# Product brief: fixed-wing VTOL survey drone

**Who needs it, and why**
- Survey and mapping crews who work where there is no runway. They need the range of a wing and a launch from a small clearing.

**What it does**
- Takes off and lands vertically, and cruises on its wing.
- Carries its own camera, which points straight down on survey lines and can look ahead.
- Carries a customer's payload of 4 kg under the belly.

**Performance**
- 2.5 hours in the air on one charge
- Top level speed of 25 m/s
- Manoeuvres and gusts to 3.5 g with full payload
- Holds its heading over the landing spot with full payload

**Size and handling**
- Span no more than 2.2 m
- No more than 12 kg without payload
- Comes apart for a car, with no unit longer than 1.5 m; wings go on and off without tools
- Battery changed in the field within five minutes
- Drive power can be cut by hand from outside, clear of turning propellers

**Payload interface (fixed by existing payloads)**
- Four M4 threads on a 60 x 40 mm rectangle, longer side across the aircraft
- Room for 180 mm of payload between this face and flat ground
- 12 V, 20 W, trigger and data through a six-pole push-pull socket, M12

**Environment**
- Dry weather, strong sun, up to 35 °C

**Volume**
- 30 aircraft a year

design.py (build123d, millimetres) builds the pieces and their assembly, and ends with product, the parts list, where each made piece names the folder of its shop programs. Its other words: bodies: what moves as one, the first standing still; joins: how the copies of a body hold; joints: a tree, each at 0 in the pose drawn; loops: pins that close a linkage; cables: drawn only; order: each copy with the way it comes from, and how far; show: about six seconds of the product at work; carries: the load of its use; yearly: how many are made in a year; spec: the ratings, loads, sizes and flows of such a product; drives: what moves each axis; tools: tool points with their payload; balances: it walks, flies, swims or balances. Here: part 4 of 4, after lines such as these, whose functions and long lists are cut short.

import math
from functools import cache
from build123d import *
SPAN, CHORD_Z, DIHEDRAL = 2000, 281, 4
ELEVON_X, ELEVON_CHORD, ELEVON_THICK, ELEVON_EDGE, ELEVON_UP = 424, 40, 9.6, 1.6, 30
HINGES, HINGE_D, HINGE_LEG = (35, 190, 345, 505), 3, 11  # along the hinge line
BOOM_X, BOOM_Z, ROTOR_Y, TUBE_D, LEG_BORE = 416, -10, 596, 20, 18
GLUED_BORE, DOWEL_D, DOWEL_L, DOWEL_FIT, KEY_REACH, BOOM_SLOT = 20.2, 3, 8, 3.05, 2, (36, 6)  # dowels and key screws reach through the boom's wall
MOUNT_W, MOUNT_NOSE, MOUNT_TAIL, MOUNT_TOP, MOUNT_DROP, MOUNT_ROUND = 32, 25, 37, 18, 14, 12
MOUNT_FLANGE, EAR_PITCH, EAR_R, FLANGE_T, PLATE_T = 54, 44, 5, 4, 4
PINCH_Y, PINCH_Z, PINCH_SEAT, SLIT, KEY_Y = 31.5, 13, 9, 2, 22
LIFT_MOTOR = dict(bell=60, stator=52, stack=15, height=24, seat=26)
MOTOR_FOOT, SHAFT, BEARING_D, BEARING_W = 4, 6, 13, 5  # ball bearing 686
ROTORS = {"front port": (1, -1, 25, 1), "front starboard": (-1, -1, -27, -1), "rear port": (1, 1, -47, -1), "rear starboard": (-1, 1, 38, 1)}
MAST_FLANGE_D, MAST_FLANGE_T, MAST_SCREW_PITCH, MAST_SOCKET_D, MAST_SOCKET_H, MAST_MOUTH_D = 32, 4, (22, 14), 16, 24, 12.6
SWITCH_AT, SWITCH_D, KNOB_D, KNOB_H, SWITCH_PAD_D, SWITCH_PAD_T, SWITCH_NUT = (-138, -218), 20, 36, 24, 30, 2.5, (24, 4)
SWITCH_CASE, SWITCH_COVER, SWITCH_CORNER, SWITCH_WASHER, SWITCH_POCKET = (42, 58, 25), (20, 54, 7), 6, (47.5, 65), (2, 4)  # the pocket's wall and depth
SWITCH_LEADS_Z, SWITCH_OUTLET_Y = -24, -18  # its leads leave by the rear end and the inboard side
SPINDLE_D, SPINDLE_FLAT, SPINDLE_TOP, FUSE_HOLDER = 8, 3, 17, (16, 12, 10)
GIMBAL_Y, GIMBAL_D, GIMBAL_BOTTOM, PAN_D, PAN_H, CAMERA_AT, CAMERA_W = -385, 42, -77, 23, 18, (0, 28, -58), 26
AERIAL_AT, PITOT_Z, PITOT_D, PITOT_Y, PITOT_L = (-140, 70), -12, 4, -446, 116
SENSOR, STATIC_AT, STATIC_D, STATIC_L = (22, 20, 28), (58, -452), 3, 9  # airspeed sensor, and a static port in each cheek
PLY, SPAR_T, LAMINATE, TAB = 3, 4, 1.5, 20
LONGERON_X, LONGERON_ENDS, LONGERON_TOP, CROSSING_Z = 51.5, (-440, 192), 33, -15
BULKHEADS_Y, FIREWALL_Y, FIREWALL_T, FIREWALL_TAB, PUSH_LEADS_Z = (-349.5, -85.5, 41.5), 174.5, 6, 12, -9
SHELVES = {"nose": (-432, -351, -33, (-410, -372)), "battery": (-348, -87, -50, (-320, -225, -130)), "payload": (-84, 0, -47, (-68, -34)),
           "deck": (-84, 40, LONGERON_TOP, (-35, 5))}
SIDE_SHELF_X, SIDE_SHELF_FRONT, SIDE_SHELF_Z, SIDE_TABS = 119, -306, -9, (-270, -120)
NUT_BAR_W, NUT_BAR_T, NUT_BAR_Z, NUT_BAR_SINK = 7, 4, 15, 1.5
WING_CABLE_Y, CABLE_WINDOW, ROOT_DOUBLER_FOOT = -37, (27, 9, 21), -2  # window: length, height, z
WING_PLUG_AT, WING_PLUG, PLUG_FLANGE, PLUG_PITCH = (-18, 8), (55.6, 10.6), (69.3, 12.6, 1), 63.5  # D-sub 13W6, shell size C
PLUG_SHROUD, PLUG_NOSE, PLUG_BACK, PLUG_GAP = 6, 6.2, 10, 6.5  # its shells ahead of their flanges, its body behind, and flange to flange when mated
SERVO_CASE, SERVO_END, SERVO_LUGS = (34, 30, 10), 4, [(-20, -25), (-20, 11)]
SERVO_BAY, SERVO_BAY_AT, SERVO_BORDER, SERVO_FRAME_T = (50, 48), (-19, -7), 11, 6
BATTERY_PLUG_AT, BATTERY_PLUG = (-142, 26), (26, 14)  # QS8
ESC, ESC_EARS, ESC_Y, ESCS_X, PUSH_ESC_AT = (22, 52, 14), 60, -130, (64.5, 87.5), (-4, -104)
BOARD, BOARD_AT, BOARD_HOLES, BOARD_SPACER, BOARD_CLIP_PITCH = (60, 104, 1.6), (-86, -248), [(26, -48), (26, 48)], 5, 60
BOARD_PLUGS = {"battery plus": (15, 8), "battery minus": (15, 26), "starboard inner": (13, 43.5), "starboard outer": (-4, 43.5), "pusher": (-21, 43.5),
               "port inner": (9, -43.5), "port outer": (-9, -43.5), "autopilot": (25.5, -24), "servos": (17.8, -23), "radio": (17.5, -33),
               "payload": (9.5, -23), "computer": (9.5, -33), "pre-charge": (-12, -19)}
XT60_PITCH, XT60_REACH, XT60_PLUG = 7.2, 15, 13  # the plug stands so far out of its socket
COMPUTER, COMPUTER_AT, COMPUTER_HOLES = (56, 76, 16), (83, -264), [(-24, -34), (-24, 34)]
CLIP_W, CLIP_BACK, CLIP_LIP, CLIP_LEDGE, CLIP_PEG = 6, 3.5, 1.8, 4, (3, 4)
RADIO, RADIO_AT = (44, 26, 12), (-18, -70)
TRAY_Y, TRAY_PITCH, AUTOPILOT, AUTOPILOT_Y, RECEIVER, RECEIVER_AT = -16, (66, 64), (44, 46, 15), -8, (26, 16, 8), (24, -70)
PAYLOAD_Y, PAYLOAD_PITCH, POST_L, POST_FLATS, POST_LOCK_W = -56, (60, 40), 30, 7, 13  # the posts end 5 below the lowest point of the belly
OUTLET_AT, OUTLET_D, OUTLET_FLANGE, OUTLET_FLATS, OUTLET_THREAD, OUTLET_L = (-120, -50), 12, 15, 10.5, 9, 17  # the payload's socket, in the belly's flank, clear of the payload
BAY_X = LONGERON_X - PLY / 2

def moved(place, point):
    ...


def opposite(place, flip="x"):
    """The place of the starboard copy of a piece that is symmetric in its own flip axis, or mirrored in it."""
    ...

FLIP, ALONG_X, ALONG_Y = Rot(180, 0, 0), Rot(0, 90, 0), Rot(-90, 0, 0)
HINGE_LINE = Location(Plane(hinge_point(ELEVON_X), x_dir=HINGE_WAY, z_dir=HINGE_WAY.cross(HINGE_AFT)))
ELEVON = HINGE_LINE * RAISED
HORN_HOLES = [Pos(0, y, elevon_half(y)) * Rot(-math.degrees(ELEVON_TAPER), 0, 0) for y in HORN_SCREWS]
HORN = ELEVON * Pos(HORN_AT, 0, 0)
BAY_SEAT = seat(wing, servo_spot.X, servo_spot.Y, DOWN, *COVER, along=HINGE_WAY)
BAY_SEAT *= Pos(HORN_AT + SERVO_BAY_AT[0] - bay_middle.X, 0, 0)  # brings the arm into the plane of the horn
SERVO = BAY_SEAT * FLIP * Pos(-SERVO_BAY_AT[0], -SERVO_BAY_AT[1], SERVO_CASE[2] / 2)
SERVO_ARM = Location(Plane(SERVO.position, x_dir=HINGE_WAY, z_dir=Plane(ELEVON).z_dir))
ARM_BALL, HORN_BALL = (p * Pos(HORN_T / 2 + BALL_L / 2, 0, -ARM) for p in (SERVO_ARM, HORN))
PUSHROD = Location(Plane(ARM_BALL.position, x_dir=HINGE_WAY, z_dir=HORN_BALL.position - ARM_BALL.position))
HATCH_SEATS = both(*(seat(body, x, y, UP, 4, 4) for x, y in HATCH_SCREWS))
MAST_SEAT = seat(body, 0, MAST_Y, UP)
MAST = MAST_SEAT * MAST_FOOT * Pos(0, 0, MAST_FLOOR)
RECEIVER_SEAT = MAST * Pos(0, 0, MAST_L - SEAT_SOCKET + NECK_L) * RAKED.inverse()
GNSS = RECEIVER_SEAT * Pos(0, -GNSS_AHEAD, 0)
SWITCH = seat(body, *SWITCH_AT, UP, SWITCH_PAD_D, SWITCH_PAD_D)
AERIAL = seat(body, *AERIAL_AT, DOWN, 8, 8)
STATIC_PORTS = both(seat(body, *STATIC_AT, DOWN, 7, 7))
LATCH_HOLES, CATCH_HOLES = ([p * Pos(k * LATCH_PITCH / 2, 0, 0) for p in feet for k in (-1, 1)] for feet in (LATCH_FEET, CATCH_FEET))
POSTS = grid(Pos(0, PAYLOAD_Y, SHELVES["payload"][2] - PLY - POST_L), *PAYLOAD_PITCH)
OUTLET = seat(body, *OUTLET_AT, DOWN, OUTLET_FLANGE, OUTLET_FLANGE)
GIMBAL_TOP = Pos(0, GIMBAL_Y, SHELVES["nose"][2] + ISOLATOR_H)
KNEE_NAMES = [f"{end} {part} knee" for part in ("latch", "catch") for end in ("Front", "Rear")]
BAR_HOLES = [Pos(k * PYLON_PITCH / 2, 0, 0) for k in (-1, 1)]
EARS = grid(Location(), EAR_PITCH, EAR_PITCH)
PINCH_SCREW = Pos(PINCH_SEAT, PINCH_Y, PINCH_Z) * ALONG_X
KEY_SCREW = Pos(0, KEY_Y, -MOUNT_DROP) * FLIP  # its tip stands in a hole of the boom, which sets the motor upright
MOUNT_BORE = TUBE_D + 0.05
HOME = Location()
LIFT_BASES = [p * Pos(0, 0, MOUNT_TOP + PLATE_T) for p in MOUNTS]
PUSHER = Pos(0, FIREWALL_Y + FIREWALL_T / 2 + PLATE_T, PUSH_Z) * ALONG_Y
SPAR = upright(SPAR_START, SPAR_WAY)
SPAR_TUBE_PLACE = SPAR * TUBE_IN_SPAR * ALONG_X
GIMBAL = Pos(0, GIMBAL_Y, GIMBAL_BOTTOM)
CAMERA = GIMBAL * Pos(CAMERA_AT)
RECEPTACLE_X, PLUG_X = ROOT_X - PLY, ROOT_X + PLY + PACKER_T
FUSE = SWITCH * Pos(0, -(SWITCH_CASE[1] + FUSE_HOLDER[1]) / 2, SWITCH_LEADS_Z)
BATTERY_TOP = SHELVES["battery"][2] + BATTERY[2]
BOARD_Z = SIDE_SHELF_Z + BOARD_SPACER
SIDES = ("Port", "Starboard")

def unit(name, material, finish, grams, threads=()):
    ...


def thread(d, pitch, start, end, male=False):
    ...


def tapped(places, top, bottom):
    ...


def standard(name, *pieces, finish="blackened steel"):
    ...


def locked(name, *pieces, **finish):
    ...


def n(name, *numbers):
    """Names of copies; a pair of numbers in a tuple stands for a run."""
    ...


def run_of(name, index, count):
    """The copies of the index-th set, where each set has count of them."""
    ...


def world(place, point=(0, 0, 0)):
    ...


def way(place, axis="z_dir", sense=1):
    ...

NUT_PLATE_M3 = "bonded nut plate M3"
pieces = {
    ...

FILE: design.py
    "Switch nut": unit("panel nut M20 x 1, 24 across flats", "brass", "nickel", 6, [thread(SWITCH_D, 1, (0, 0, 0), (0, 0, SWITCH_NUT[1]))]),
    "Pre-charge fuse": unit("in-line fuse holder with plug-in time-lag fuse 2 A, 63 V DC", "PA6", "black plastic", 3),
    "Satellite receiver": unit("GNSS receiver with compass, 5 V 0.5 W", "ASA", "black plastic", 42),
    "Autopilot": unit("autopilot with inertial sensors and barometer, 5 V 3 W", "aluminium", "#d9741f paint", 42),
    "Pilot receiver": unit("radio control receiver 2.4 GHz, 5 V 0.5 W", "ABS", "black plastic", 6),
    "Data radio": unit("telemetry and video radio, 11-25 V 4 W", "aluminium", "aluminium", 30),
    "Aerial": unit("stub aerial with M6 bulkhead socket", "TPU", "black plastic", 7, [thread(6, 1, (0, 0, 0), (0, 0, -8), True)]),
    "Airspeed probe": unit("airspeed sensor with pitot tube, 5 V 0.1 W", "aluminium", "aluminium", 14),
    "Static port": unit("flush static port with barb for 2 mm hose", "aluminium", "black anodised", 0.2),
    "Payload socket": unit("push-pull panel socket M12 with flats, 6 poles, 4 A", "aluminium", "black anodised", 6, [thread(OUTLET_D, 1, (0, 0, 0), (0, 0, -OUTLET_THREAD), True)]),
    "Payload socket nut": unit("panel nut M12 x 1, 14 across flats", "brass", "nickel", 1.2, [thread(OUTLET_D, 1, (0, 0, 0), (0, 0, 2.5))]),
    "Computer": unit("vision computer with heat sink, 11-25 V 7 W", "aluminium", "black anodised", 75),
    "Motor controller": unit("brushless speed controller 12S 45 A, 60 A peak, with current limit", "aluminium", "#b02020 paint", 42),
    "Battery": unit("lithium battery pack 12S 44.4 V 15 Ah, 150 A peak, with fuse, protection board, thermistor and lifting loop", "lithium cells in shrink wrap", "#2f4f8f plastic", 2550),
    "Battery strap": unit("non-slip hook-and-loop battery strap 20 x 400", "fabric", "#b02020 plastic", 6),
    "Battery socket": unit("QS8 panel connector, male, 120 A, 300 A peak", "PA6", "black plastic", 18),
    "Battery plug": unit("QS8 connector, female, 120 A, 300 A peak", "PA6", "black plastic", 17),
    "Wing receptacle": unit("D-sub 13W6 connector, female, 40 A a contact", "PBT-GF30", "zinc steel", 19),
    "Wing plug": unit("D-sub 13W6 connector, male, 40 A a contact", "PBT-GF30", "zinc steel", 17),
    **{f"{place} nut": unit(NUT_PLATE_M3, "stainless steel", "stainless steel", 1.3, tapped([HOME], 0, 4.5)) for place in ("Hatch", "Unit", "Firewall")},
    "Payload post": unit(f"hexagon standoff M4 x {POST_L}, female-female, 7 across flats, aluminium", "aluminium", "black anodised", 2.7,
                         [thread(4, 0.7, (0, 0, z), (0, 0, POST_L / 2)) for z in (0, POST_L)]),
    "Cable bush": unit("silicone cable bush 7.4 x 4, 10 long", "silicone", "black rubber", 0.35),
    "Lead bush": unit("silicone cable bush 13.4 x 11.8, 7 long", "silicone", "black rubber", 0.25),
    "Slot edging": unit("rubber U edging 2.4 x 2.9 for 1.5 mm sheet, 79 long", "rubber EPDM", "black rubber", 0.45),
    "Board spacer": unit("round spacer M3 x 5, bore 3.2, outside 6, nylon", "PA6", "white plastic", 0.12),
    **standard("ISO7380 M3x8", "Hatch screw"),
    **locked("ISO7380 M3x8", "Plate screw", "Lift motor screw", "Pusher screw", "Unit screw"),
    **locked("ISO7380 M3x6", "Gimbal screw", "Key screw"),
    **locked("ISO7380 M3x5", "Isolator screw"),
    **locked("ISO7380 M3x14", "Board screw", "Firewall screw"),
    **locked("ISO7380 M4x10", "Post screw"),
    **locked("ISO7380 M2.5x6", "Latch screw", "Plug screw", finish="stainless steel"),
    **locked("ISO4762 M3x20", "Pinch screw", "Propeller screw"),
    **locked("ISO4762 M3x40", "Pylon screw"),
    **locked("ISO4762 M2x4", "Servo screw"),
    **locked("ISO4762 M2x8", "Arm link screw"),
    **locked("ISO4762 M2x12", "Horn link screw"),
    **standard("TAPPING 2.2x9.5", "Cover screw", "Winglet screw", finish="stainless steel"),
    **standard("TAPPING 2.2x13", "Rear horn screw", "Mast screw", finish="stainless steel"),
    **standard("TAPPING 2.2x16", "Front horn screw", finish="stainless steel"),
    **standard("ROD M2.5x60", "Pushrod", finish="stainless steel"),
    **standard("ISO4032 M2", "Horn link nut"),
    **standard("ISO4032 M2.5", "Lock nut", finish="stainless steel"),
    **standard("ISO4032 M3", "Isolator nut"),
    **standard("ISO7089 M4", "Post washer"),
    **standard("ISO7040 M8", "Pusher nut"),
    **standard("ISO7089 M8", "Pusher washer"),
    **standard("ISO4035 M6", "Aerial nut"),
    **standard(f"ISO2338 {DOWEL_D}x{DOWEL_L}", "Dowel", finish="stainless steel"),
}
pieces["Motor mount"]["threads"] = tapped([PINCH_SCREW], -PINCH_SEAT - SLIT / 2, -PINCH_SEAT - MOUNT_W / 2) + tapped([KEY_SCREW], 0, MOUNT_BORE / 2 - MOUNT_DROP)
pieces["Nut bar"]["threads"] = tapped(BAR_HOLES, -NUT_BAR_T / 2, NUT_BAR_T / 2)
pieces["Motor plate"]["threads"] = tapped(EARS, -PLATE_T / 2, PLATE_T / 2)

bodies = {"airframe": [], "pusher": ["Pusher bell-1", "Pusher propeller-1", "Pusher washer-1", "Pusher nut-1"],
          "gimbal arm": ["Gimbal arm-1"], "camera": ["Gimbal camera-1"], "knob": ["Cut-off spindle-1", "Cut-off knob-1"]}
joints = [{"name": "pusher", "type": "hinge", "on": "airframe", "moves": "pusher", "at": world(PUSHER), "axis": [0, -1, 0]},
          {"name": "gimbal pan", "type": "hinge", "on": "airframe", "moves": "gimbal arm", "at": world(GIMBAL), "axis": [0, 0, 1], "range": [-150, 150]},
          {"name": "gimbal pitch", "type": "hinge", "on": "gimbal arm", "moves": "camera", "at": world(CAMERA), "axis": [-1, 0, 0], "range": [-30, 115]},
          {"name": "cut-off", "type": "hinge", "on": "airframe", "moves": "knob", "at": world(SWITCH), "axis": way(SWITCH), "range": [-90, 0],
           "holds_by": ["Cut-off spindle-1", "Cut-off switch-1"]}]
# Torques: 60 / (2 pi KV) times 22 A and 30 A for a lift motor, 21 A and 30 A for the pusher; a third of stall, and stall, for a servo
drives = [{"joint": "pusher", "by": ["Pusher stator-1", "Pusher bell-1"], "rated": 1.0, "peak": 1.4, "speed": 47400},
          {"joint": "gimbal pan", "by": ["Gimbal base-1", "Gimbal arm-1"], "rated": 0.03, "peak": 0.06, "speed": 90},
          {"joint": "gimbal pitch", "by": ["Gimbal arm-1", "Gimbal camera-1"], "rated": 0.03, "peak": 0.06, "speed": 90}]
loops, joins = [], []


def join(kind, one, *others):
    joins.extend([one, other, kind] for other in others)


def put(copies, direction, travel=60):
    return {"put": [copies] if isinstance(copies, str) else copies, "from": list(direction), "travel": travel}


def along(copies, places, travel=30, sense=1):
    """One step for each copy, along the z of its place."""
    return [put(copy, way(place, sense=sense), travel) for copy, place in zip(copies, places)]


def slid(copy, *moves):
    """Comes down through the hatch; the moves lead from its place to under the opening."""
    return {"put": [copy], "path": [*map(list, moves), [0, 0, 130]]}


def group(name, *steps):
    return {"group": name, "steps": list(steps)}


ABOVE, BELOW, PORT, STARBOARD, AHEAD, ASTERN = (0, 0, 1), (0, 0, -1), (1, 0, 0), (-1, 0, 0), (0, -1, 0), (0, 1, 0)

# The centre body. Glue is toughened epoxy on wood, carbon and metal, and a polyurethane on the shells, which epoxy hardeners would craze.
CROSS_FRAMES = ["Front bulkhead-1", "Main bulkhead-1", "Rear bulkhead-1"]
CROSS_PLATES = ["Nose shelf-1", "Battery tray-1", "Payload plate-1", "Firewall-1", *n("Battery stop", 1, 2)]
BODY_SOCKETS = ["Main body socket-1", "Rear body socket-1"]
for shell in ("Lower shell-1", "Upper shell-1"):
    join("glue", shell, *n("Longeron", 1, 2), *n("Body rib", 1, 2), *CROSS_FRAMES[1:], "Body nose tape-1")
join("glue", "Lower shell-1", "Front bulkhead-1", "Firewall-1", "Socket washer-1", *n("Static port", 1, 2))

join("glue", "Upper shell-1", "Lower shell-1", "Hatch rim-1", "Switch washer-1", "Switch pad-1", *n("Latch nut plate", 1, 2, 5, 6))
join("glue", "Hatch-1", "Mast washer-1")
join("glue", "Main bulkhead-1", "Payload plate-1", "Battery tray-1")
join("glue", "Firewall-1", *n("Firewall nut", (1, 4)))
join("glue", "Port shelf-1", *n("Unit nut", (1, 4), 11, 12), *n("Computer clip", 1, 2))
join("glue", "Starboard shelf-1", *n("Unit nut", (5, 8), 13, 14), *n("Board clip", 1, 2))
join("glue", "Battery tray-1", *n("Unit nut", 9, 10), *n("Battery stop", 1, 2))
join("glue", "Payload plate-1", *n("Post lock", 1, 2))
join("glue", "Hatch rim-1", *n("Hatch nut", (1, 4)))
for k, side in enumerate(SIDES, 1):
    join("glue", f"Longeron-{k}", *CROSS_FRAMES, *CROSS_PLATES, *BODY_SOCKETS, "Deck-1", f"{side} shelf-1")
    join("glue", f"Body rib-{k}", *CROSS_FRAMES[1:], *BODY_SOCKETS, f"Root doubler-{2 * k - 1}", *(f"{knee}-{k}" for knee in KNEE_NAMES[:2]))
    join("glue", f"Root doubler-{2 * k - 1}", *BODY_SOCKETS)
    join("glue", f"Battery stop-{k}", f"Battery pad-{k}")
    for i, knee in enumerate(KNEE_NAMES):
        join("glue", f"{knee}-{k}", f"Latch nut plate-{4 * k - 3 + i}")
    for joiner in ("Main joiner", "Rear joiner"):
        join("glue", f"{joiner}-1", f"{joiner} tip-{k}")
join("glue", "Longeron-2", "Battery socket-1")
join("press", "Battery plug-1", "Battery socket-1")  # held by its sprung contacts, and pulled by hand
join("press", "Cut-off knob-1", "Cut-off spindle-1")
# The next five are foam tape, which peels off
join("glue", "Cut-off switch-1", "Pre-charge fuse-1")
join("glue", "Avionics tray-1", "Autopilot-1")
join("glue", "Deck-1", "Data radio-1", "Pilot receiver-1")
join("glue", "Nose shelf-1", "Airspeed probe-1")
join("glue", "Receiver seat-1", "Satellite receiver-1")
join("glue", "Mast-1", "Mast base-1", "Receiver seat-1")
join("press", "Mast base-1", "Cable bush-1")
for strap in n("Battery strap", 1, 2):
    join("tie", strap, "Battery-1", "Battery tray-1")  # closed by hook and loop

order = [
    group("frame",
          {"put": ["Longeron-2"]},
          *(put(p, PORT, 10) for p in CROSS_PLATES), put("Longeron-1", PORT, 10), *(put(p, BELOW, 130) for p in CROSS_FRAMES),
          put("Port shelf-1", PORT, 130), put("Starboard shelf-1", STARBOARD, 130),
          put(n("Post lock", 1, 2), BELOW), put(n("Payload post", (1, 4)), BELOW), put(n("Post washer", (1, 4)), ABOVE, 100), put(n("Post screw", (1, 4)), ABOVE, 100),
          put(n("Firewall nut", (1, 4)), AHEAD, 12), put(n("Unit nut", (1, 14)), BELOW, 80), put(n("Board clip", 1, 2) + n("Computer clip", 1, 2), ABOVE),
          put(n("Gimbal isolator", (1, 4)), ABOVE, 80), put(n("Isolator nut", (1, 4)), BELOW),
          put(BODY_SOCKETS, PORT, 350),
          group("deck", {"put": ["Deck-1"]}, put(n("Isolator", (1, 4)), ABOVE), put(n("Isolator nut", (5, 8)), BELOW),
                put("Avionics tray-1", ABOVE), put(n("Isolator screw", (5, 8)), ABOVE), put(["Autopilot-1", "Pilot receiver-1", "Data radio-1"], ABOVE)), put("@deck", ABOVE),
          *(step for k, out in ((1, PORT), (2, STARBOARD)) for step in (
              group(f"body rib {k}", {"put": [f"Body rib-{k}"]}, put([f"Root doubler-{2 * k - 1}", *(f"{knee}-{k}" for knee in KNEE_NAMES[:2])], [-v for v in out], 20),
                    put(n("Latch nut plate", 4 * k - 3, 4 * k - 2), ABOVE, 20)), put(f"@body rib {k}", out, 30)))),
    {"put": ["Lower shell-1"]}, put("Aerial-1", way(AERIAL), 20), put("Aerial nut-1", way(AERIAL, sense=-1), 20),
    put("Socket washer-1", way(OUTLET, sense=-1), 20), put("Payload socket-1", way(OUTLET), 30), put("Payload socket nut-1", way(OUTLET, sense=-1), 30), put("@frame", ABOVE, 150),
    *along(n("Static port", 1, 2), STATIC_PORTS, 20), put("Body nose tape-1", ABOVE, 30),
    {"put": ["Airspeed probe-1"], "path": [[0, 14, 0], [0, 0, 100]]},
    put("Gimbal plate-1", ABOVE, 80), put(n("Isolator screw", (1, 4)), ABOVE, 80),
    put(["Gimbal base-1", "Gimbal arm-1", "Gimbal camera-1"], BELOW, 70), put(n("Gimbal screw", (1, 4)), ABOVE, 80),
    group("top", {"put": ["Upper shell-1"]}, put("Hatch rim-1", BELOW, 100), *along(n("Hatch nut", (1, 4)), HATCH_SEATS, 15, -1),
          put("Switch washer-1", way(SWITCH, sense=-1), 20), put(["Cut-off switch-1", "Cut-off spindle-1"], way(SWITCH, sense=-1), 40),
          put("Pre-charge fuse-1", way(SWITCH, "y_dir", -1), 10), *along(["Switch pad-1", "Switch nut-1", "Cut-off knob-1"], [SWITCH] * 3)),
    put("@top", ABOVE, 120),
    # The electrics go in through the hatch, as they come out for service.
    put(n("Board spacer", 1, 2), ABOVE, 100), slid("Power board-1", (CLIP_LIP + 0.4, 0, 0), (0, 0, 2), (84, 0, 0)), slid("Computer-1", (-CLIP_LIP - 0.4, 0, 0), (0, 0, 1), (-80, 0, 0)),
    *(slid(f"Motor controller-{k}", (0, 0, 1), (side * ESC[0], 0, 0)) for k, side in ((2, -1), (4, 1))), put(n("Motor controller", 1, 3, 5), ABOVE, 150),
    put(n("Unit screw", (1, 12)) + n("Board screw", 1, 2), ABOVE, 150), slid("Battery socket-1", (-2 * PLY, 0, 0)),
    put("Wing receptacle-1", PORT, 20), put("Wing receptacle-2", STARBOARD, 20), put(n("Plug screw", 1, 2), PORT, 20), put(n("Plug screw", 3, 4), STARBOARD, 20),
    group("pusher motor", {"put": ["Pusher plate-1"]}, put(["Pusher base-1", "Pusher stator-1", "Pusher bell-1", *n("Pusher bearing", 1, 2)], ASTERN),
          put(n("Pusher screw", (1, 4)), AHEAD, 12)),
    put("@pusher motor", ASTERN), put(n("Firewall screw", (1, 4)), ASTERN),
    *(step for joiner in ("Main joiner", "Rear joiner") for step in (
        group(joiner.lower(), {"put": [f"{joiner}-1"]}, put(f"{joiner} tip-1", PORT, 20), put(f"{joiner} tip-2", STARBOARD, 20)), put(f"@{joiner.lower()}", PORT, 620))),
]

# Sockets are bonded with the joiners lying in them, and the skins close on the frame in their bending forms.
for k, side in enumerate(SIDES):
    place = opposite if k else lambda p: p
    out, inward, one = (STARBOARD, PORT, 2) if k else (PORT, STARBOARD, 1)
    name = side.lower()
    upper, lower, tip, elevon, saddle = (f"{side} {piece}-1" for piece in ("upper skin", "lower skin", "tip", "elevon", "saddle"))
    root, inner, outer, end, riblet, spar, web, root_web, frame = (f"{piece}-{one}" for piece in (
        "Root rib", "Inner boom rib", "Outer boom rib", "Tip rib", "Riblet", "Spar", "Hinge web", "Root web", "Servo frame"))
    bay_ribs, spar_ribs, knees = ([f"{piece}-{one}" for piece in names] for names in (
        ("Inner bay rib", "Outer bay rib"), ("Fork rib", "Servo rib", "Inner panel rib", "Outer panel rib"), KNEE_NAMES[2:]))
    sockets, points = [f"Main wing socket-{one}", f"Rear wing socket-{one}"], [f"{side} {piece} hard point-1" for piece in ("front", "rear")]
    forks, tongues, bars = run_of("Hinge fork", k, 4), run_of("Hinge tongue", k, 4), run_of("Nut bar", k, 4)
    (arm_ball, horn_ball), links, locks = (run_of(piece, k, 2) for piece in ("Link ball", "Link socket", "Lock nut"))
    catch_plates, tape, root_doubler = n("Latch nut plate", 4 * k + 3, 4 * k + 4), f"{side} nose tape-1", f"Root doubler-{2 * one}"
    stub, inner_doubler, outer_doubler, stop, plug, packer = (f"{piece}-{one}" for piece in ("Spar tube", "Inner doubler", "Outer doubler", "Joiner stop", "Socket plug", "Root packer"))
    for sheet in (upper, lower):
        join("glue", sheet, root, *bay_ribs, inner, outer, *spar_ribs, end, riblet, spar, web, root_web, tape)
    join("glue", upper, lower, *catch_plates)
    join("glue", lower, frame, *points)
    for tube in sockets:
        join("glue", tube, root, packer, root_doubler, *bay_ribs, inner, outer, inner_doubler, outer_doubler)
    for block, its in zip(points, (bars[:2], bars[2:])):
        join("glue", block, inner, outer, *its)
    for bar in bars:
        join("glue", bar, inner, outer, inner_doubler, outer_doubler)
    join("glue", root_web, root, *bay_ribs, inner)
    join("glue", spar, stub, *spar_ribs, end)
    join("glue", web, outer, *spar_ribs, end, riblet)
    join("glue", stub, inner, outer, inner_doubler, outer_doubler)
    join("glue", inner_doubler, inner)
    join("glue", outer_doubler, outer, stop)
    join("glue", sockets[1], plug)
    join("glue", end, tip)
    join("glue", root, packer, *knees)
    join("glue", packer, root_doubler)
    join("glue", web, *forks)
    join("glue", elevon, *tongues, f"Horn-{one}")

    horn_screws = [f"Front horn screw-{one}", f"Rear horn screw-{one}"]
    bodies[f"{name} elevon"] = [elevon, *tongues, f"Horn-{one}", *horn_screws, horn_ball, f"Horn link screw-{one}", f"Horn link nut-{one}"]
    bodies[f"{name} servo arm"] = [f"Servo output-{one}", arm_ball, f"Arm link screw-{one}"]
    bodies[f"{name} pushrod"] = [f"Pushrod-{one}", *links, *locks]
    axis, travel = way(place(HINGE_LINE), "x_dir"), [-2 * ELEVON_UP, 0]
    joints += [{"name": f"{name} servo", "type": "hinge", "on": "airframe", "moves": f"{name} servo arm", "at": world(place(SERVO_ARM)), "axis": axis, "range": travel},
               {"name": f"{name} pushrod", "type": "hinge", "on": f"{name} servo arm", "moves": f"{name} pushrod", "at": world(place(ARM_BALL)), "axis": axis},
               {"name": f"{name} elevon", "type": "hinge", "on": "airframe", "moves": f"{name} elevon", "at": world(place(HORN)), "axis": axis, "range": travel}]
    loops.append({"between": [f"{name} pushrod", f"{name} elevon"], "at": world(place(HORN_BALL)), "axis": axis, "type": "ball"})
    drives.append({"joint": f"{name} servo", "by": [f"Servo case-{one}", f"Servo output-{one}"], "rated": 0.35, "peak": 1.05, "speed": 400})

    outward, aft, bay = way(place(HORN_BALL * ALONG_X)), way(place(HINGE_LINE), "y_dir"), way(place(BAY_SEAT))
    order += [
        group(f"{name} wing",
              {"put": [outer]}, put(outer_doubler, out, 10), put(stop, out, 10), put(points, inward, 10), put(inner, inward, 10),
              put(inner_doubler, inward, 10), put(bars, inward), put(root_web, inward, 10), put(bay_ribs, ABOVE), put(sockets, inward, 280), put(plug, out, 30),
              group(f"{name} root", {"put": [root]}, put([packer, *knees], out, 20), put(root_doubler, out, 20), put(catch_plates, ABOVE, 20)), put(f"@{name} root", inward, 20),
              put(stub, way(place(SPAR_TUBE_PLACE)), 70), put(spar, way(place(SPAR_TUBE_PLACE)), 190), put(spar_ribs, ABOVE),
              put(end, way(place(SPAR * ALONG_X)), 10), put(web, ASTERN, 20), put(riblet, [-v for v in outward], 10),
              group(f"{name} underside", {"put": [lower]}, put([frame, tape], ABOVE)), put(f"@{name} underside", BELOW), put(upper, ABOVE),
              put(f"Wing plug-{one}", inward, 20), put(run_of("Plug screw", k + 2, 2), inward, 20),
              group(f"{name} flap", {"put": [elevon]}, put(forks + tongues, way(place(ELEVON), "y_dir", -1), 15), put(f"Horn-{one}", way(place(ELEVON), sense=-1), 20),
                    *along(horn_screws, [place(HORN * p) for p in HORN_HOLES])),
              {"put": [f"@{name} flap"], "path": [[HINGE_LEG * v for v in aft], [0, 60, 0]]},
              put(tip, out, 20), put(f"{side} winglet-1", ABOVE, 30), put(run_of("Winglet screw", k, 2), out, 20),
              group(f"{name} servo", {"put": [f"{side} servo cover-1"]}, put([f"Servo case-{one}", f"Servo output-{one}"], [-v for v in bay], 30), put(run_of("Servo screw", k, 2), bay, 20)),
              put(f"@{name} servo", bay, 30), put(run_of("Cover screw", k, 4), bay, 20),
              group(f"{name} rod", {"put": [f"Pushrod-{one}"]},
                    *(put(parts, way(place(PUSHROD), sense=sense), 15) for sense, lock, *link in zip((-1, 1), locks, links, (arm_ball, horn_ball)) for parts in (lock, link))),
              put(f"@{name} rod", outward, 15), put([f"Arm link screw-{one}", f"Horn link screw-{one}"], outward, 20), put(f"Horn link nut-{one}", [-v for v in outward], 10)),
        put(f"@{name} wing", out, 280),
        *(put([*(f"Latch {piece}-{i + 1}" for piece in ("base", "lever", "bail", "catch")),
               *(copy for piece in ("Latch eye", "Latch spring", "Bail nut") for copy in run_of(piece, i, 2))], ABOVE, 20) for i in (2 * k, 2 * k + 1)),
        *along(run_of("Latch screw", k, 8), map(place, LATCH_HOLES + CATCH_HOLES)),
    ]

boom_steps = [[{"put": [f"Boom tube-{k + 1}"]}, put(f"{side} saddle-1", ASTERN, 720), put(f"Dowel-{k + 1}", PORT if k else STARBOARD, 20),
               put(run_of("Pylon sleeve", k, 8), BELOW), put(f"Slot edging-{k + 1}", ABOVE, 20)] for k, side in enumerate(SIDES)]
for k, (name, (x, y, _, hand)) in enumerate(ROTORS.items()):
    tee, leg, foot, mount, base, stator, bell, hub = (f"{piece}-{k + 1}" for piece in (
        "Leg tee", "Leg", "Foot", "Motor mount", "Lift motor base", "Lift motor stator", "Lift motor bell", "Propeller hub"))
    tube, dowel = f"Boom tube-{1 + (x < 0)}", f"Dowel-{k + 3}"
    blades = run_of("Anticlockwise blade" if hand > 0 else "Clockwise blade", int(y > 0), 2)
    join("clamp", tube, mount)
    join("glue", tee, tube, leg, dowel)
    join("press", foot, leg)
    join("press", f"Lead bush-{k + 1}", mount)
    bodies[f"{name} rotor"] = [bell, hub, *blades, *run_of("Propeller screw", k, 2)]
    joints.append({"name": f"{name} rotor", "type": "hinge", "on": "airframe", "moves": f"{name} rotor", "at": world(LIFT_BASES[k]), "axis": [0, 0, hand]})
    drives.append({"joint": f"{name} rotor", "by": [stator, bell], "rated": 1.4, "peak": 1.9, "speed": 34200})
    boom_steps[x < 0] += [
        put(tee, (0, y, 0), 400), put(dowel, BELOW), put(leg, BELOW), put(foot, BELOW, 30),
        put(mount, (0, y, 0)), put(f"Lead bush-{k + 1}", (0, y, 0), 20), put(f"Key screw-{k + 1}", BELOW, 20), put(f"Pinch screw-{k + 1}", (-y, 0, 0), 40),
        group(f"{name} motor", {"put": [f"Motor plate-{k + 1}"]}, put([base, stator, bell, *run_of("Lift motor bearing", k, 2)], ABOVE),
              put(run_of("Lift motor screw", k, 4), BELOW, 20)),
        put(f"@{name} motor", ABOVE), put(run_of("Plate screw", k, 4), BELOW, 40)]
for k, side in enumerate(SIDES):
    join("glue", f"{side} saddle-1", f"Boom tube-{k + 1}", f"Dowel-{k + 1}", *run_of("Pylon sleeve", k, 8))
    join("glue", f"Boom tube-{k + 1}", f"Slot edging-{k + 1}")
    order += [group(f"{side.lower()} boom", *boom_steps[k]), put(f"@{side.lower()} boom", BELOW, 30), put(run_of("Pylon screw", k, 8), BELOW)]

order += [
    put(n("Battery pad", 1, 2), ABOVE, 160), put("Battery-1", ABOVE, 160), {"put": n("Battery strap", 1, 2), "in_place": "tied"}, {"put": ["Battery plug-1"], "path": [[12, 0, 0], [0, 0, 90]]},
    group("hatch", {"put": ["Hatch-1"]}, put("Mast washer-1", way(MAST_SEAT, sense=-1), 20), put("Mast base-1", way(MAST_SEAT), 30), put(n("Mast screw", (1, 4)), way(MAST_SEAT), 40),
          put("Cable bush-1", way(MAST_SEAT, sense=-1), 20), *along(["Mast-1", "Receiver seat-1", "Satellite receiver-1"], [MAST, MAST, GNSS])),
    put("@hatch", ABOVE, 80), *along(n("Hatch screw", (1, 4)), HATCH_SEATS),
    put("Pusher propeller-1", ASTERN, 40), put("Pusher washer-1", ASTERN, 30), put("Pusher nut-1", ASTERN, 30),
    *(put(bodies[f"{name} rotor"][1:4], ABOVE, 30) for name in ROTORS), put(n("Propeller screw", (1, 8)), ABOVE, 30),
]


BEND, HEAVY, MOTOR_WIRE, HOSE = 3.5, 6.3, 3.5, 3.5  # bend radius in diameters; silicone wire of 8 and 14 AWG; silicone hose
CONTACTS, RIBBON, LANE_Y = 6.8, 4, BULKHEADS_Y[0] + 4.5  # pitch at the wing plugs and elsewhere; the crossing behind the front bulkhead
RED, BLACK, GREY = "#c8202c rubber", "black rubber", "grey rubber"
SERVO_CORES = (BLACK, RED, "white rubber")


def cable(d, finish, *corners):
    """Straight runs from corner to corner, joined by arcs."""
    points = [Vector(c) for c in corners]
    runs = [(b - a).normalized() for a, b in zip(points, points[1:])]
    through = [(points[0], runs[0])]
    for corner, a, b in zip(points[1:], runs, runs[1:]):
        half, radius = math.radians(a.get_angle(b)) / 2, BEND * d
        if half > 0.01:
            crown = [(corner + (b - a).normalized() * radius * (1 / math.cos(half) - 1), (a + b).normalized())] * (half > 0.4)
            through += [(corner - a * radius * math.tan(half), a), *crown, (corner + b * radius * math.tan(half), b)]
    through.append((points[-1], runs[-1]))
    return {"d": d, "finish": finish, "through": [["airframe", world(HOME, p), [round(v, 4) for v in heading]] for p, heading in through]}


def wires(d, finishes, *corners):
    """Wires side by side. Three more numbers on a corner give the step from wire to wire; the others keep it through their bends."""
    points, steps = [Vector(c[:3]) for c in corners], []
    runs = [(b - a).normalized() for a, b in zip(points, points[1:])]
    for corner, a, b in zip(corners, runs[:1] + runs, runs + runs[-1:]):
        step = Vector(corner[3:]) if corner[3:] else steps[-1] - a * steps[-1].dot(a)
        steps.append(step if corner[3:] else step - a * (step.dot(a + b) / a.dot(a + b)))
    return [cable(d, finish, *(p + s * (k - (len(finishes) - 1) / 2) for p, s in zip(points, steps))) for k, finish in enumerate(finishes)]


def on_both_sides(*port):
    other = lambda v: [-v[0], *v[1:]]
    return [*port, *({**c, "through": [[body, other(p), other(heading)] for body, p, heading in c["through"]]} for c in port)]


def on_board(name, height, dx=0, dy=0):
    (x, y), (u, v) = BOARD_AT, BOARD_PLUGS[name]
    return x + u + dx, y + v + dy, BOARD_Z + BOARD[2] + height


def from_board(d, name, rise, *corners):
    return cable(d, BLACK, on_board(name, 6), on_board(name, rise), *corners)


def esc_supply(name, esc_x, lane=None):
    """A pair from an outlet to a lift motor's controller; those to port cross ahead of the battery's stop, on edge, between the two heights of lane."""
    x, y, z = on_board(name, 4, 0, -XT60_REACH if lane else XT60_REACH)
    way_there = [(x, LANE_Y, lane[0], 0, 0, 4.2), (-x, LANE_Y, lane[1]), (-x, -222, 12, XT60_PITCH, 0, 0)] if lane else [(x, y + XT60_PLUG + 4, z)]
    return wires(MOTOR_WIRE, (RED, BLACK), (x, y, z, XT60_PITCH * (-1 if lane else 1), 0, 0), *way_there, (esc_x, ESC_FRONT - 6, -1), (esc_x, ESC_FRONT, -1))


def phases(esc_x, contact_y, end):
    """From a controller to the wing's receptacle, and from the wing's plug through pylon, boom and mount to the motor. In the boom they twist from upright to level."""
    z, loop, motor_z = WING_PLUG_AT[1], end * (ROTOR_Y + 41), BOOM_Z + MOUNT_TOP + PLATE_T + MOTOR_FOOT - 1
    drop_y, drop_z = WING_CABLE_Y + end * 1.5 * RIBBON, CABLE_WINDOW[2]
    twist = [(BOOM_X, end * y, BOOM_Z, RIBBON * math.sin(turn), 0, end * RIBBON * math.cos(turn)) for y, turn in ((130, 0), (270, math.pi / 4), (410, math.pi / 2))]
    return [*wires(MOTOR_WIRE, [RED] * 3, (esc_x, ESC_BACK, 0, RIBBON, 0, 0), (esc_x, contact_y, 2, RIBBON, -CONTACTS, 0), (RECEPTACLE_X - PLUG_BACK, contact_y, z, 0, -CONTACTS, 0)),
            *wires(MOTOR_WIRE, [RED] * 3, (PLUG_X + PLUG_BACK, contact_y, z, 0, CONTACTS, 0), (350, drop_y, drop_z, 0, RIBBON, 0), (BOOM_X, drop_y, drop_z), (BOOM_X, drop_y, BOOM_Z),
                   *twist, (BOOM_X, loop, BOOM_Z), (BOOM_X, loop, motor_z), (BOOM_X, end * (ROTOR_Y + LIFT_MOTOR["bell"] / 2 - 2), motor_z))]


ESC_FRONT, ESC_BACK, ESC_TOP = ESC_Y - ESC[1] / 2, ESC_Y + ESC[1] / 2, SIDE_SHELF_Z + ESC[2]
PILOT_SIDE, PILOT_FRONT, COMPUTER_TOP = AUTOPILOT[0] / 2, AUTOPILOT_Y - AUTOPILOT[1] / 2, SIDE_SHELF_Z + COMPUTER[2]
RADIO_ENDS = [RADIO_AT[0] + k * RADIO[0] / 2 for k in (-1, 1)]
(INLET_Y, INLET_Z), (WING_Y, WING_Z), (PUSH_ESC_X, PUSH_ESC_Y) = BATTERY_PLUG_AT, WING_PLUG_AT, PUSH_ESC_AT
PUSH_ESC_Z, INLET_BACK, LUG_Z = SHELVES["battery"][2] + 8, -BAY_X - 18, 10
SWITCH_SIDE, SWITCH_END, FUSE_END, FUSE_Z = SWITCH_CASE[0] / 2, SWITCH_CASE[1] / 2, FUSE_HOLDER[0] / 2, FUSE_HOLDER[2] / 2

# Rails
#   44.4 V, 44 A in hover, 65 A in transition, 150 A with all motors at their peak: fused battery, QS8 plug, cut-off switch in the plus lead, 8 AWG to the board's press-fit terminals.
#     The cut-off is the stop for all drives. Its early contact charges the controllers through a 2 A time-lag fuse at the switch and 4.7 ohms on the board before the main one closes.
#   5 V, 3 A, own fuse and converter on the board: the autopilot, which feeds satellite receiver, airspeed sensor and pilot's receiver
#   7.4 V, 3 A, own fuse and converter: the autopilot's servo rail, for the two elevon servos
#   12 V, 3 A, own fuse and converter, and a further fuse for each of: computer (7 W), which feeds the gimbal (5 W); data radio (4 W); payload socket (20 W)
#   Each voltage has its own kind of plug on the board: pre-charge Micro-Fit, 5 V PH, 7.4 V VH, 12 V XH
# Drivers
#   Lift motors, 30 A peak: 45 A controllers 1 to 4, a pair from an XT60 outlet, three phases by way of the wing plug's 40 A contacts, a signal lead from the autopilot
#   Pusher, 30 A peak: 45 A controller 5, likewise. The controllers sense the rotors from the windings, limit the current, and brake electrically.
#   Elevon servos: own drivers and magnetic sensors, a three-core lead from the autopilot by way of the wing plug
#   Gimbal: own drivers and sensors, one lead from the computer
#   Payload: trigger and serial line from the autopilot to its socket
#   Battery current and voltage: shunts and divider on the board, in the autopilot's six-core supply lead
# Lift motor leads part at bullets in the mounts and at a keyed MR60 plug over each pylon, and servo leads at a plug in their bay. The pusher's run in one length
# to an MR60 plug at its controller, under the hatch, and draw out astern with the motor. All are drawn unbroken, without slack, lugs and ties
cables = [
    *wires(HEAVY, (BLACK, RED), (36, INLET_Y, BATTERY_TOP, 0, 10, 0), (30, INLET_Y, 44), (-14, INLET_Y, INLET_Z), (18 - BAY_X, INLET_Y, INLET_Z)),  # battery to its plug
    cable(HEAVY, RED, (INLET_BACK, INLET_Y + 5, INLET_Z), (-130, INLET_Y + 5, 22), moved(SWITCH, (0, SWITCH_END, SWITCH_LEADS_Z))),  # socket to cut-off
    cable(HEAVY, RED, *(moved(SWITCH, (SWITCH_SIDE + x, SWITCH_OUTLET_Y, SWITCH_LEADS_Z)) for x in (0, 9)), on_board("battery plus", LUG_Z)),  # cut-off to board
    cable(1.6, RED, *(moved(FUSE, (-FUSE_END - x, y, FUSE_Z)) for x, y in ((6, FUSE_HOLDER[1] / 2), (6, 0), (0, 0)))),  # early contact to its fuse
    cable(1.6, RED, *(moved(FUSE, (FUSE_END + x, 0, FUSE_Z)) for x in (0, 8)), on_board("pre-charge", 26), on_board("pre-charge", 8)),  # fuse to board
    cable(HEAVY, BLACK, (INLET_BACK, INLET_Y - 5, INLET_Z), (-96, INLET_Y - 5, INLET_Z), on_board("battery minus", 13, -25), on_board("battery minus", LUG_Z)),
    *esc_supply("starboard inner", -ESCS_X[0]), *esc_supply("starboard outer", -ESCS_X[1]),
    *esc_supply("port inner", ESCS_X[0], (4, 11)), *esc_supply("port outer", ESCS_X[1], (13, 19.5)),
    *wires(MOTOR_WIRE, (RED, BLACK), (*on_board("pusher", 4, 0, XT60_REACH), XT60_PITCH, 0, 0), on_board("pusher", 4, 0, 46), (-107, -130, -22), (-107, PUSH_ESC_Y, -24),
           (-58, PUSH_ESC_Y, -36), (PUSH_ESC_X - ESC[1] / 2, PUSH_ESC_Y, PUSH_ESC_Z)),
    *wires(MOTOR_WIRE, [BLACK] * 3, (PUSH_ESC_X + ESC[1] / 2, PUSH_ESC_Y, PUSH_ESC_Z, 0, RIBBON, 0), (42, PUSH_ESC_Y, PUSH_ESC_Z), (42, PUSH_ESC_Y, PUSH_LEADS_Z),
           (0, PUSH_ESC_Y, PUSH_LEADS_Z), (0, PUSHER.position.Y, PUSH_LEADS_Z)),  # pusher phases
    cable(2, GREY, (2, PILOT_FRONT + AUTOPILOT[1], 50), (2, 26, 50), (2, 26, 25), (2, -20, 25), (-16, -52, -2), (-16, PUSH_ESC_Y, -2),
          (-16, PUSH_ESC_Y, SHELVES["battery"][2] + ESC[2])),  # pusher signal
    *on_both_sides(
        *phases(ESCS_X[1], WING_Y - 17, -1), *phases(ESCS_X[0], WING_Y + 17, 1),
        *(cable(2, GREY, (PILOT_SIDE, y, 48), (x, y, 38), (x, ESC_BACK - 8, 33), (x, ESC_BACK - 8, ESC_TOP)) for x, y in ((73, -22), (84, -17))),  # lift motor signals
        *wires(1.3, SERVO_CORES, (PILOT_SIDE, -6, 48, 0, 1.4, 0), (58, -6, 42), (135, WING_Y, 14), (RECEPTACLE_X - PLUG_BACK, WING_Y, WING_Z)),  # servo, in the body
        *wires(1.3, SERVO_CORES, (PLUG_X + PLUG_BACK, WING_Y, WING_Z, 0, 1.4, 0), (215, WING_Y, 22), (285, 20, 27), (308, 58, 17), (380, 142, 19), (450, 142, 22), (615, 170, 36),
              *(tuple(moved(SERVO, (x, SERVO_BAY_AT[1], 3.8))) for x in (-70, -SERVO_END - SERVO_CASE[0])))),  # servo, in the wing
    from_board(3, "autopilot", 42, (-61, -92, 46), (-18, -52, 52), (-18, PILOT_FRONT, 52)),
    from_board(2.6, "servos", 45, (-67, -205, 45), (-67, -28, 46), (-PILOT_SIDE, -28, 52)),
    from_board(2, "radio", 52, (-56, -215, 50), (-56, -150, 38), (-56, -79, 39), (RADIO_ENDS[0], -79, 39)),
    from_board(2.4, "computer", 37, (-58, LANE_Y, 37), (62, LANE_Y, 37), (62, -286, 37), (62, -286, COMPUTER_TOP)),
    from_board(2.4, "payload", 38, (-98, -150, 33), (-108, -106, 28), (-112, -100, 1), *(moved(OUTLET, (2, 0, -z)) for z in (OUTLET_L + 10, OUTLET_L))),
    cable(2, GREY, (-PILOT_SIDE, -12, 48), (-80, -12, 42), (-98, -26, 30), *(moved(OUTLET, (-2, 0, -z)) for z in (OUTLET_L + 30, OUTLET_L))),  # trigger
    cable(3, BLACK, (66, COMPUTER_AT[1] - COMPUTER[1] / 2 + 8, 1), (66, GIMBAL_Y, 0), (0, GIMBAL_Y, 0), GIMBAL_TOP.position),  # computer to gimbal
    cable(2.4, GREY, (62, -250, COMPUTER_TOP), (62, -250, 46), (62, -88, 46), (18, -48, 52), (18, PILOT_FRONT, 52)),  # computer to autopilot
    cable(2.4, GREY, (62, -242, COMPUTER_TOP), (62, -242, 38), (62, -80.5, 39), (RADIO_ENDS[1], -80.5, 39)),  # video to the radio
    cable(2, GREY, (-6, -66, LONGERON_TOP + RADIO[2]), (-6, -66, 53), (-6, PILOT_FRONT, 53)),  # telemetry
    cable(2, GREY, (14, -70, LONGERON_TOP + RECEIVER[2]), (14, -70, 49), (6, -50, 49), (6, PILOT_FRONT, 49)),  # pilot's receiver
    cable(2, GREY, (0, PITOT_Y + 10, PITOT_Z), (0, -424, PITOT_Z), (30, -380, 36), (56, -345, 46), (56, -95, 51), (12, -52, 55), (12, PILOT_FRONT, 55)),  # airspeed
    *on_both_sides(cable(HOSE, "white rubber", moved(STATIC_PORTS[0], (0, 0, -STATIC_L)), moved(STATIC_PORTS[0], (0, 0, -26)), (SENSOR[0] / 2, PITOT_Y, PITOT_Z))),  # static hoses
    cable(3, BLACK, RECEIVER_SEAT.position, *(moved(MAST_SEAT, (0, 0, z)) for z in (MAST_FLANGE_T, -21)), (0, -165, 60), (38, -165, 60), (38, -45, 60), (38, 6, 53),
          (PILOT_SIDE, 6, 53)),  # down the mast, with a loop that lets the hatch lie beside the body
    cable(2, BLACK, (RADIO_ENDS[0], -62, 39), (-57, -62, 39), (-57, 14, 0), (-85, 30, 0), (-112, 54, 0), moved(AERIAL, (2.2, 0, -6.5))),  # coax to the aerial
]


def spin(turns):
    return {f"{name} rotor": 360 * turns for name in ROTORS}


def elevons(port, starboard):
    return {"port servo": port - ELEVON_UP, "starboard servo": starboard - ELEVON_UP}


product = {
    "name": "Fixed-wing VTOL survey drone",
    "yearly": 30,
    "pieces": pieces, "bodies": bodies, "joins": joins, "joints": joints, "loops": loops, "drives": drives, "cables": cables, "order": order,
    "tools": [{"on": "Payload plate-1", "at": world(Pos(0, PAYLOAD_Y, POSTS[0].position.Z)), "payload_kg": 4}],
    "carries": [{"on": n("Payload post", (1, 4)), "newtons": 40}],
    "balances": True,
    "show": [
        {"move": {"cut-off": -90, **elevons(0, 0), "gimbal pitch": 90}, "seconds": 0.8},
        {"move": {**spin(4), "gimbal pan": 80}, "seconds": 1.4, "steady": True},
        {"move": {**spin(9), "pusher": 1440, **elevons(15, 15), "gimbal pan": -80, "gimbal pitch": 45}, "seconds": 1.6, "steady": True},
        {"move": {"pusher": 3240, **elevons(25, -25), "gimbal pan": 0, "gimbal pitch": -9}, "seconds": 1.2, "steady": True},
        {"move": {"pusher": 5040, **elevons(-25, 25)}, "seconds": 1.2, "steady": True},
    ],
    "spec": {"grams": 8400, "size": [SPAN, None, None], "volts": 44.4, "run_hours": 2.5,
             "loads": [{"on": "Spar-1", "newtons": 115, "way": ABOVE},  # lift of the outer wing, at 3.5 g with payload
                       *({"on": f"Motor plate-{k}", "newtons": 68, "way": ABOVE} for k in (1, 3)), {"on": "Pusher base-1", "newtons": 52, "way": AHEAD}]},  # full thrust
}
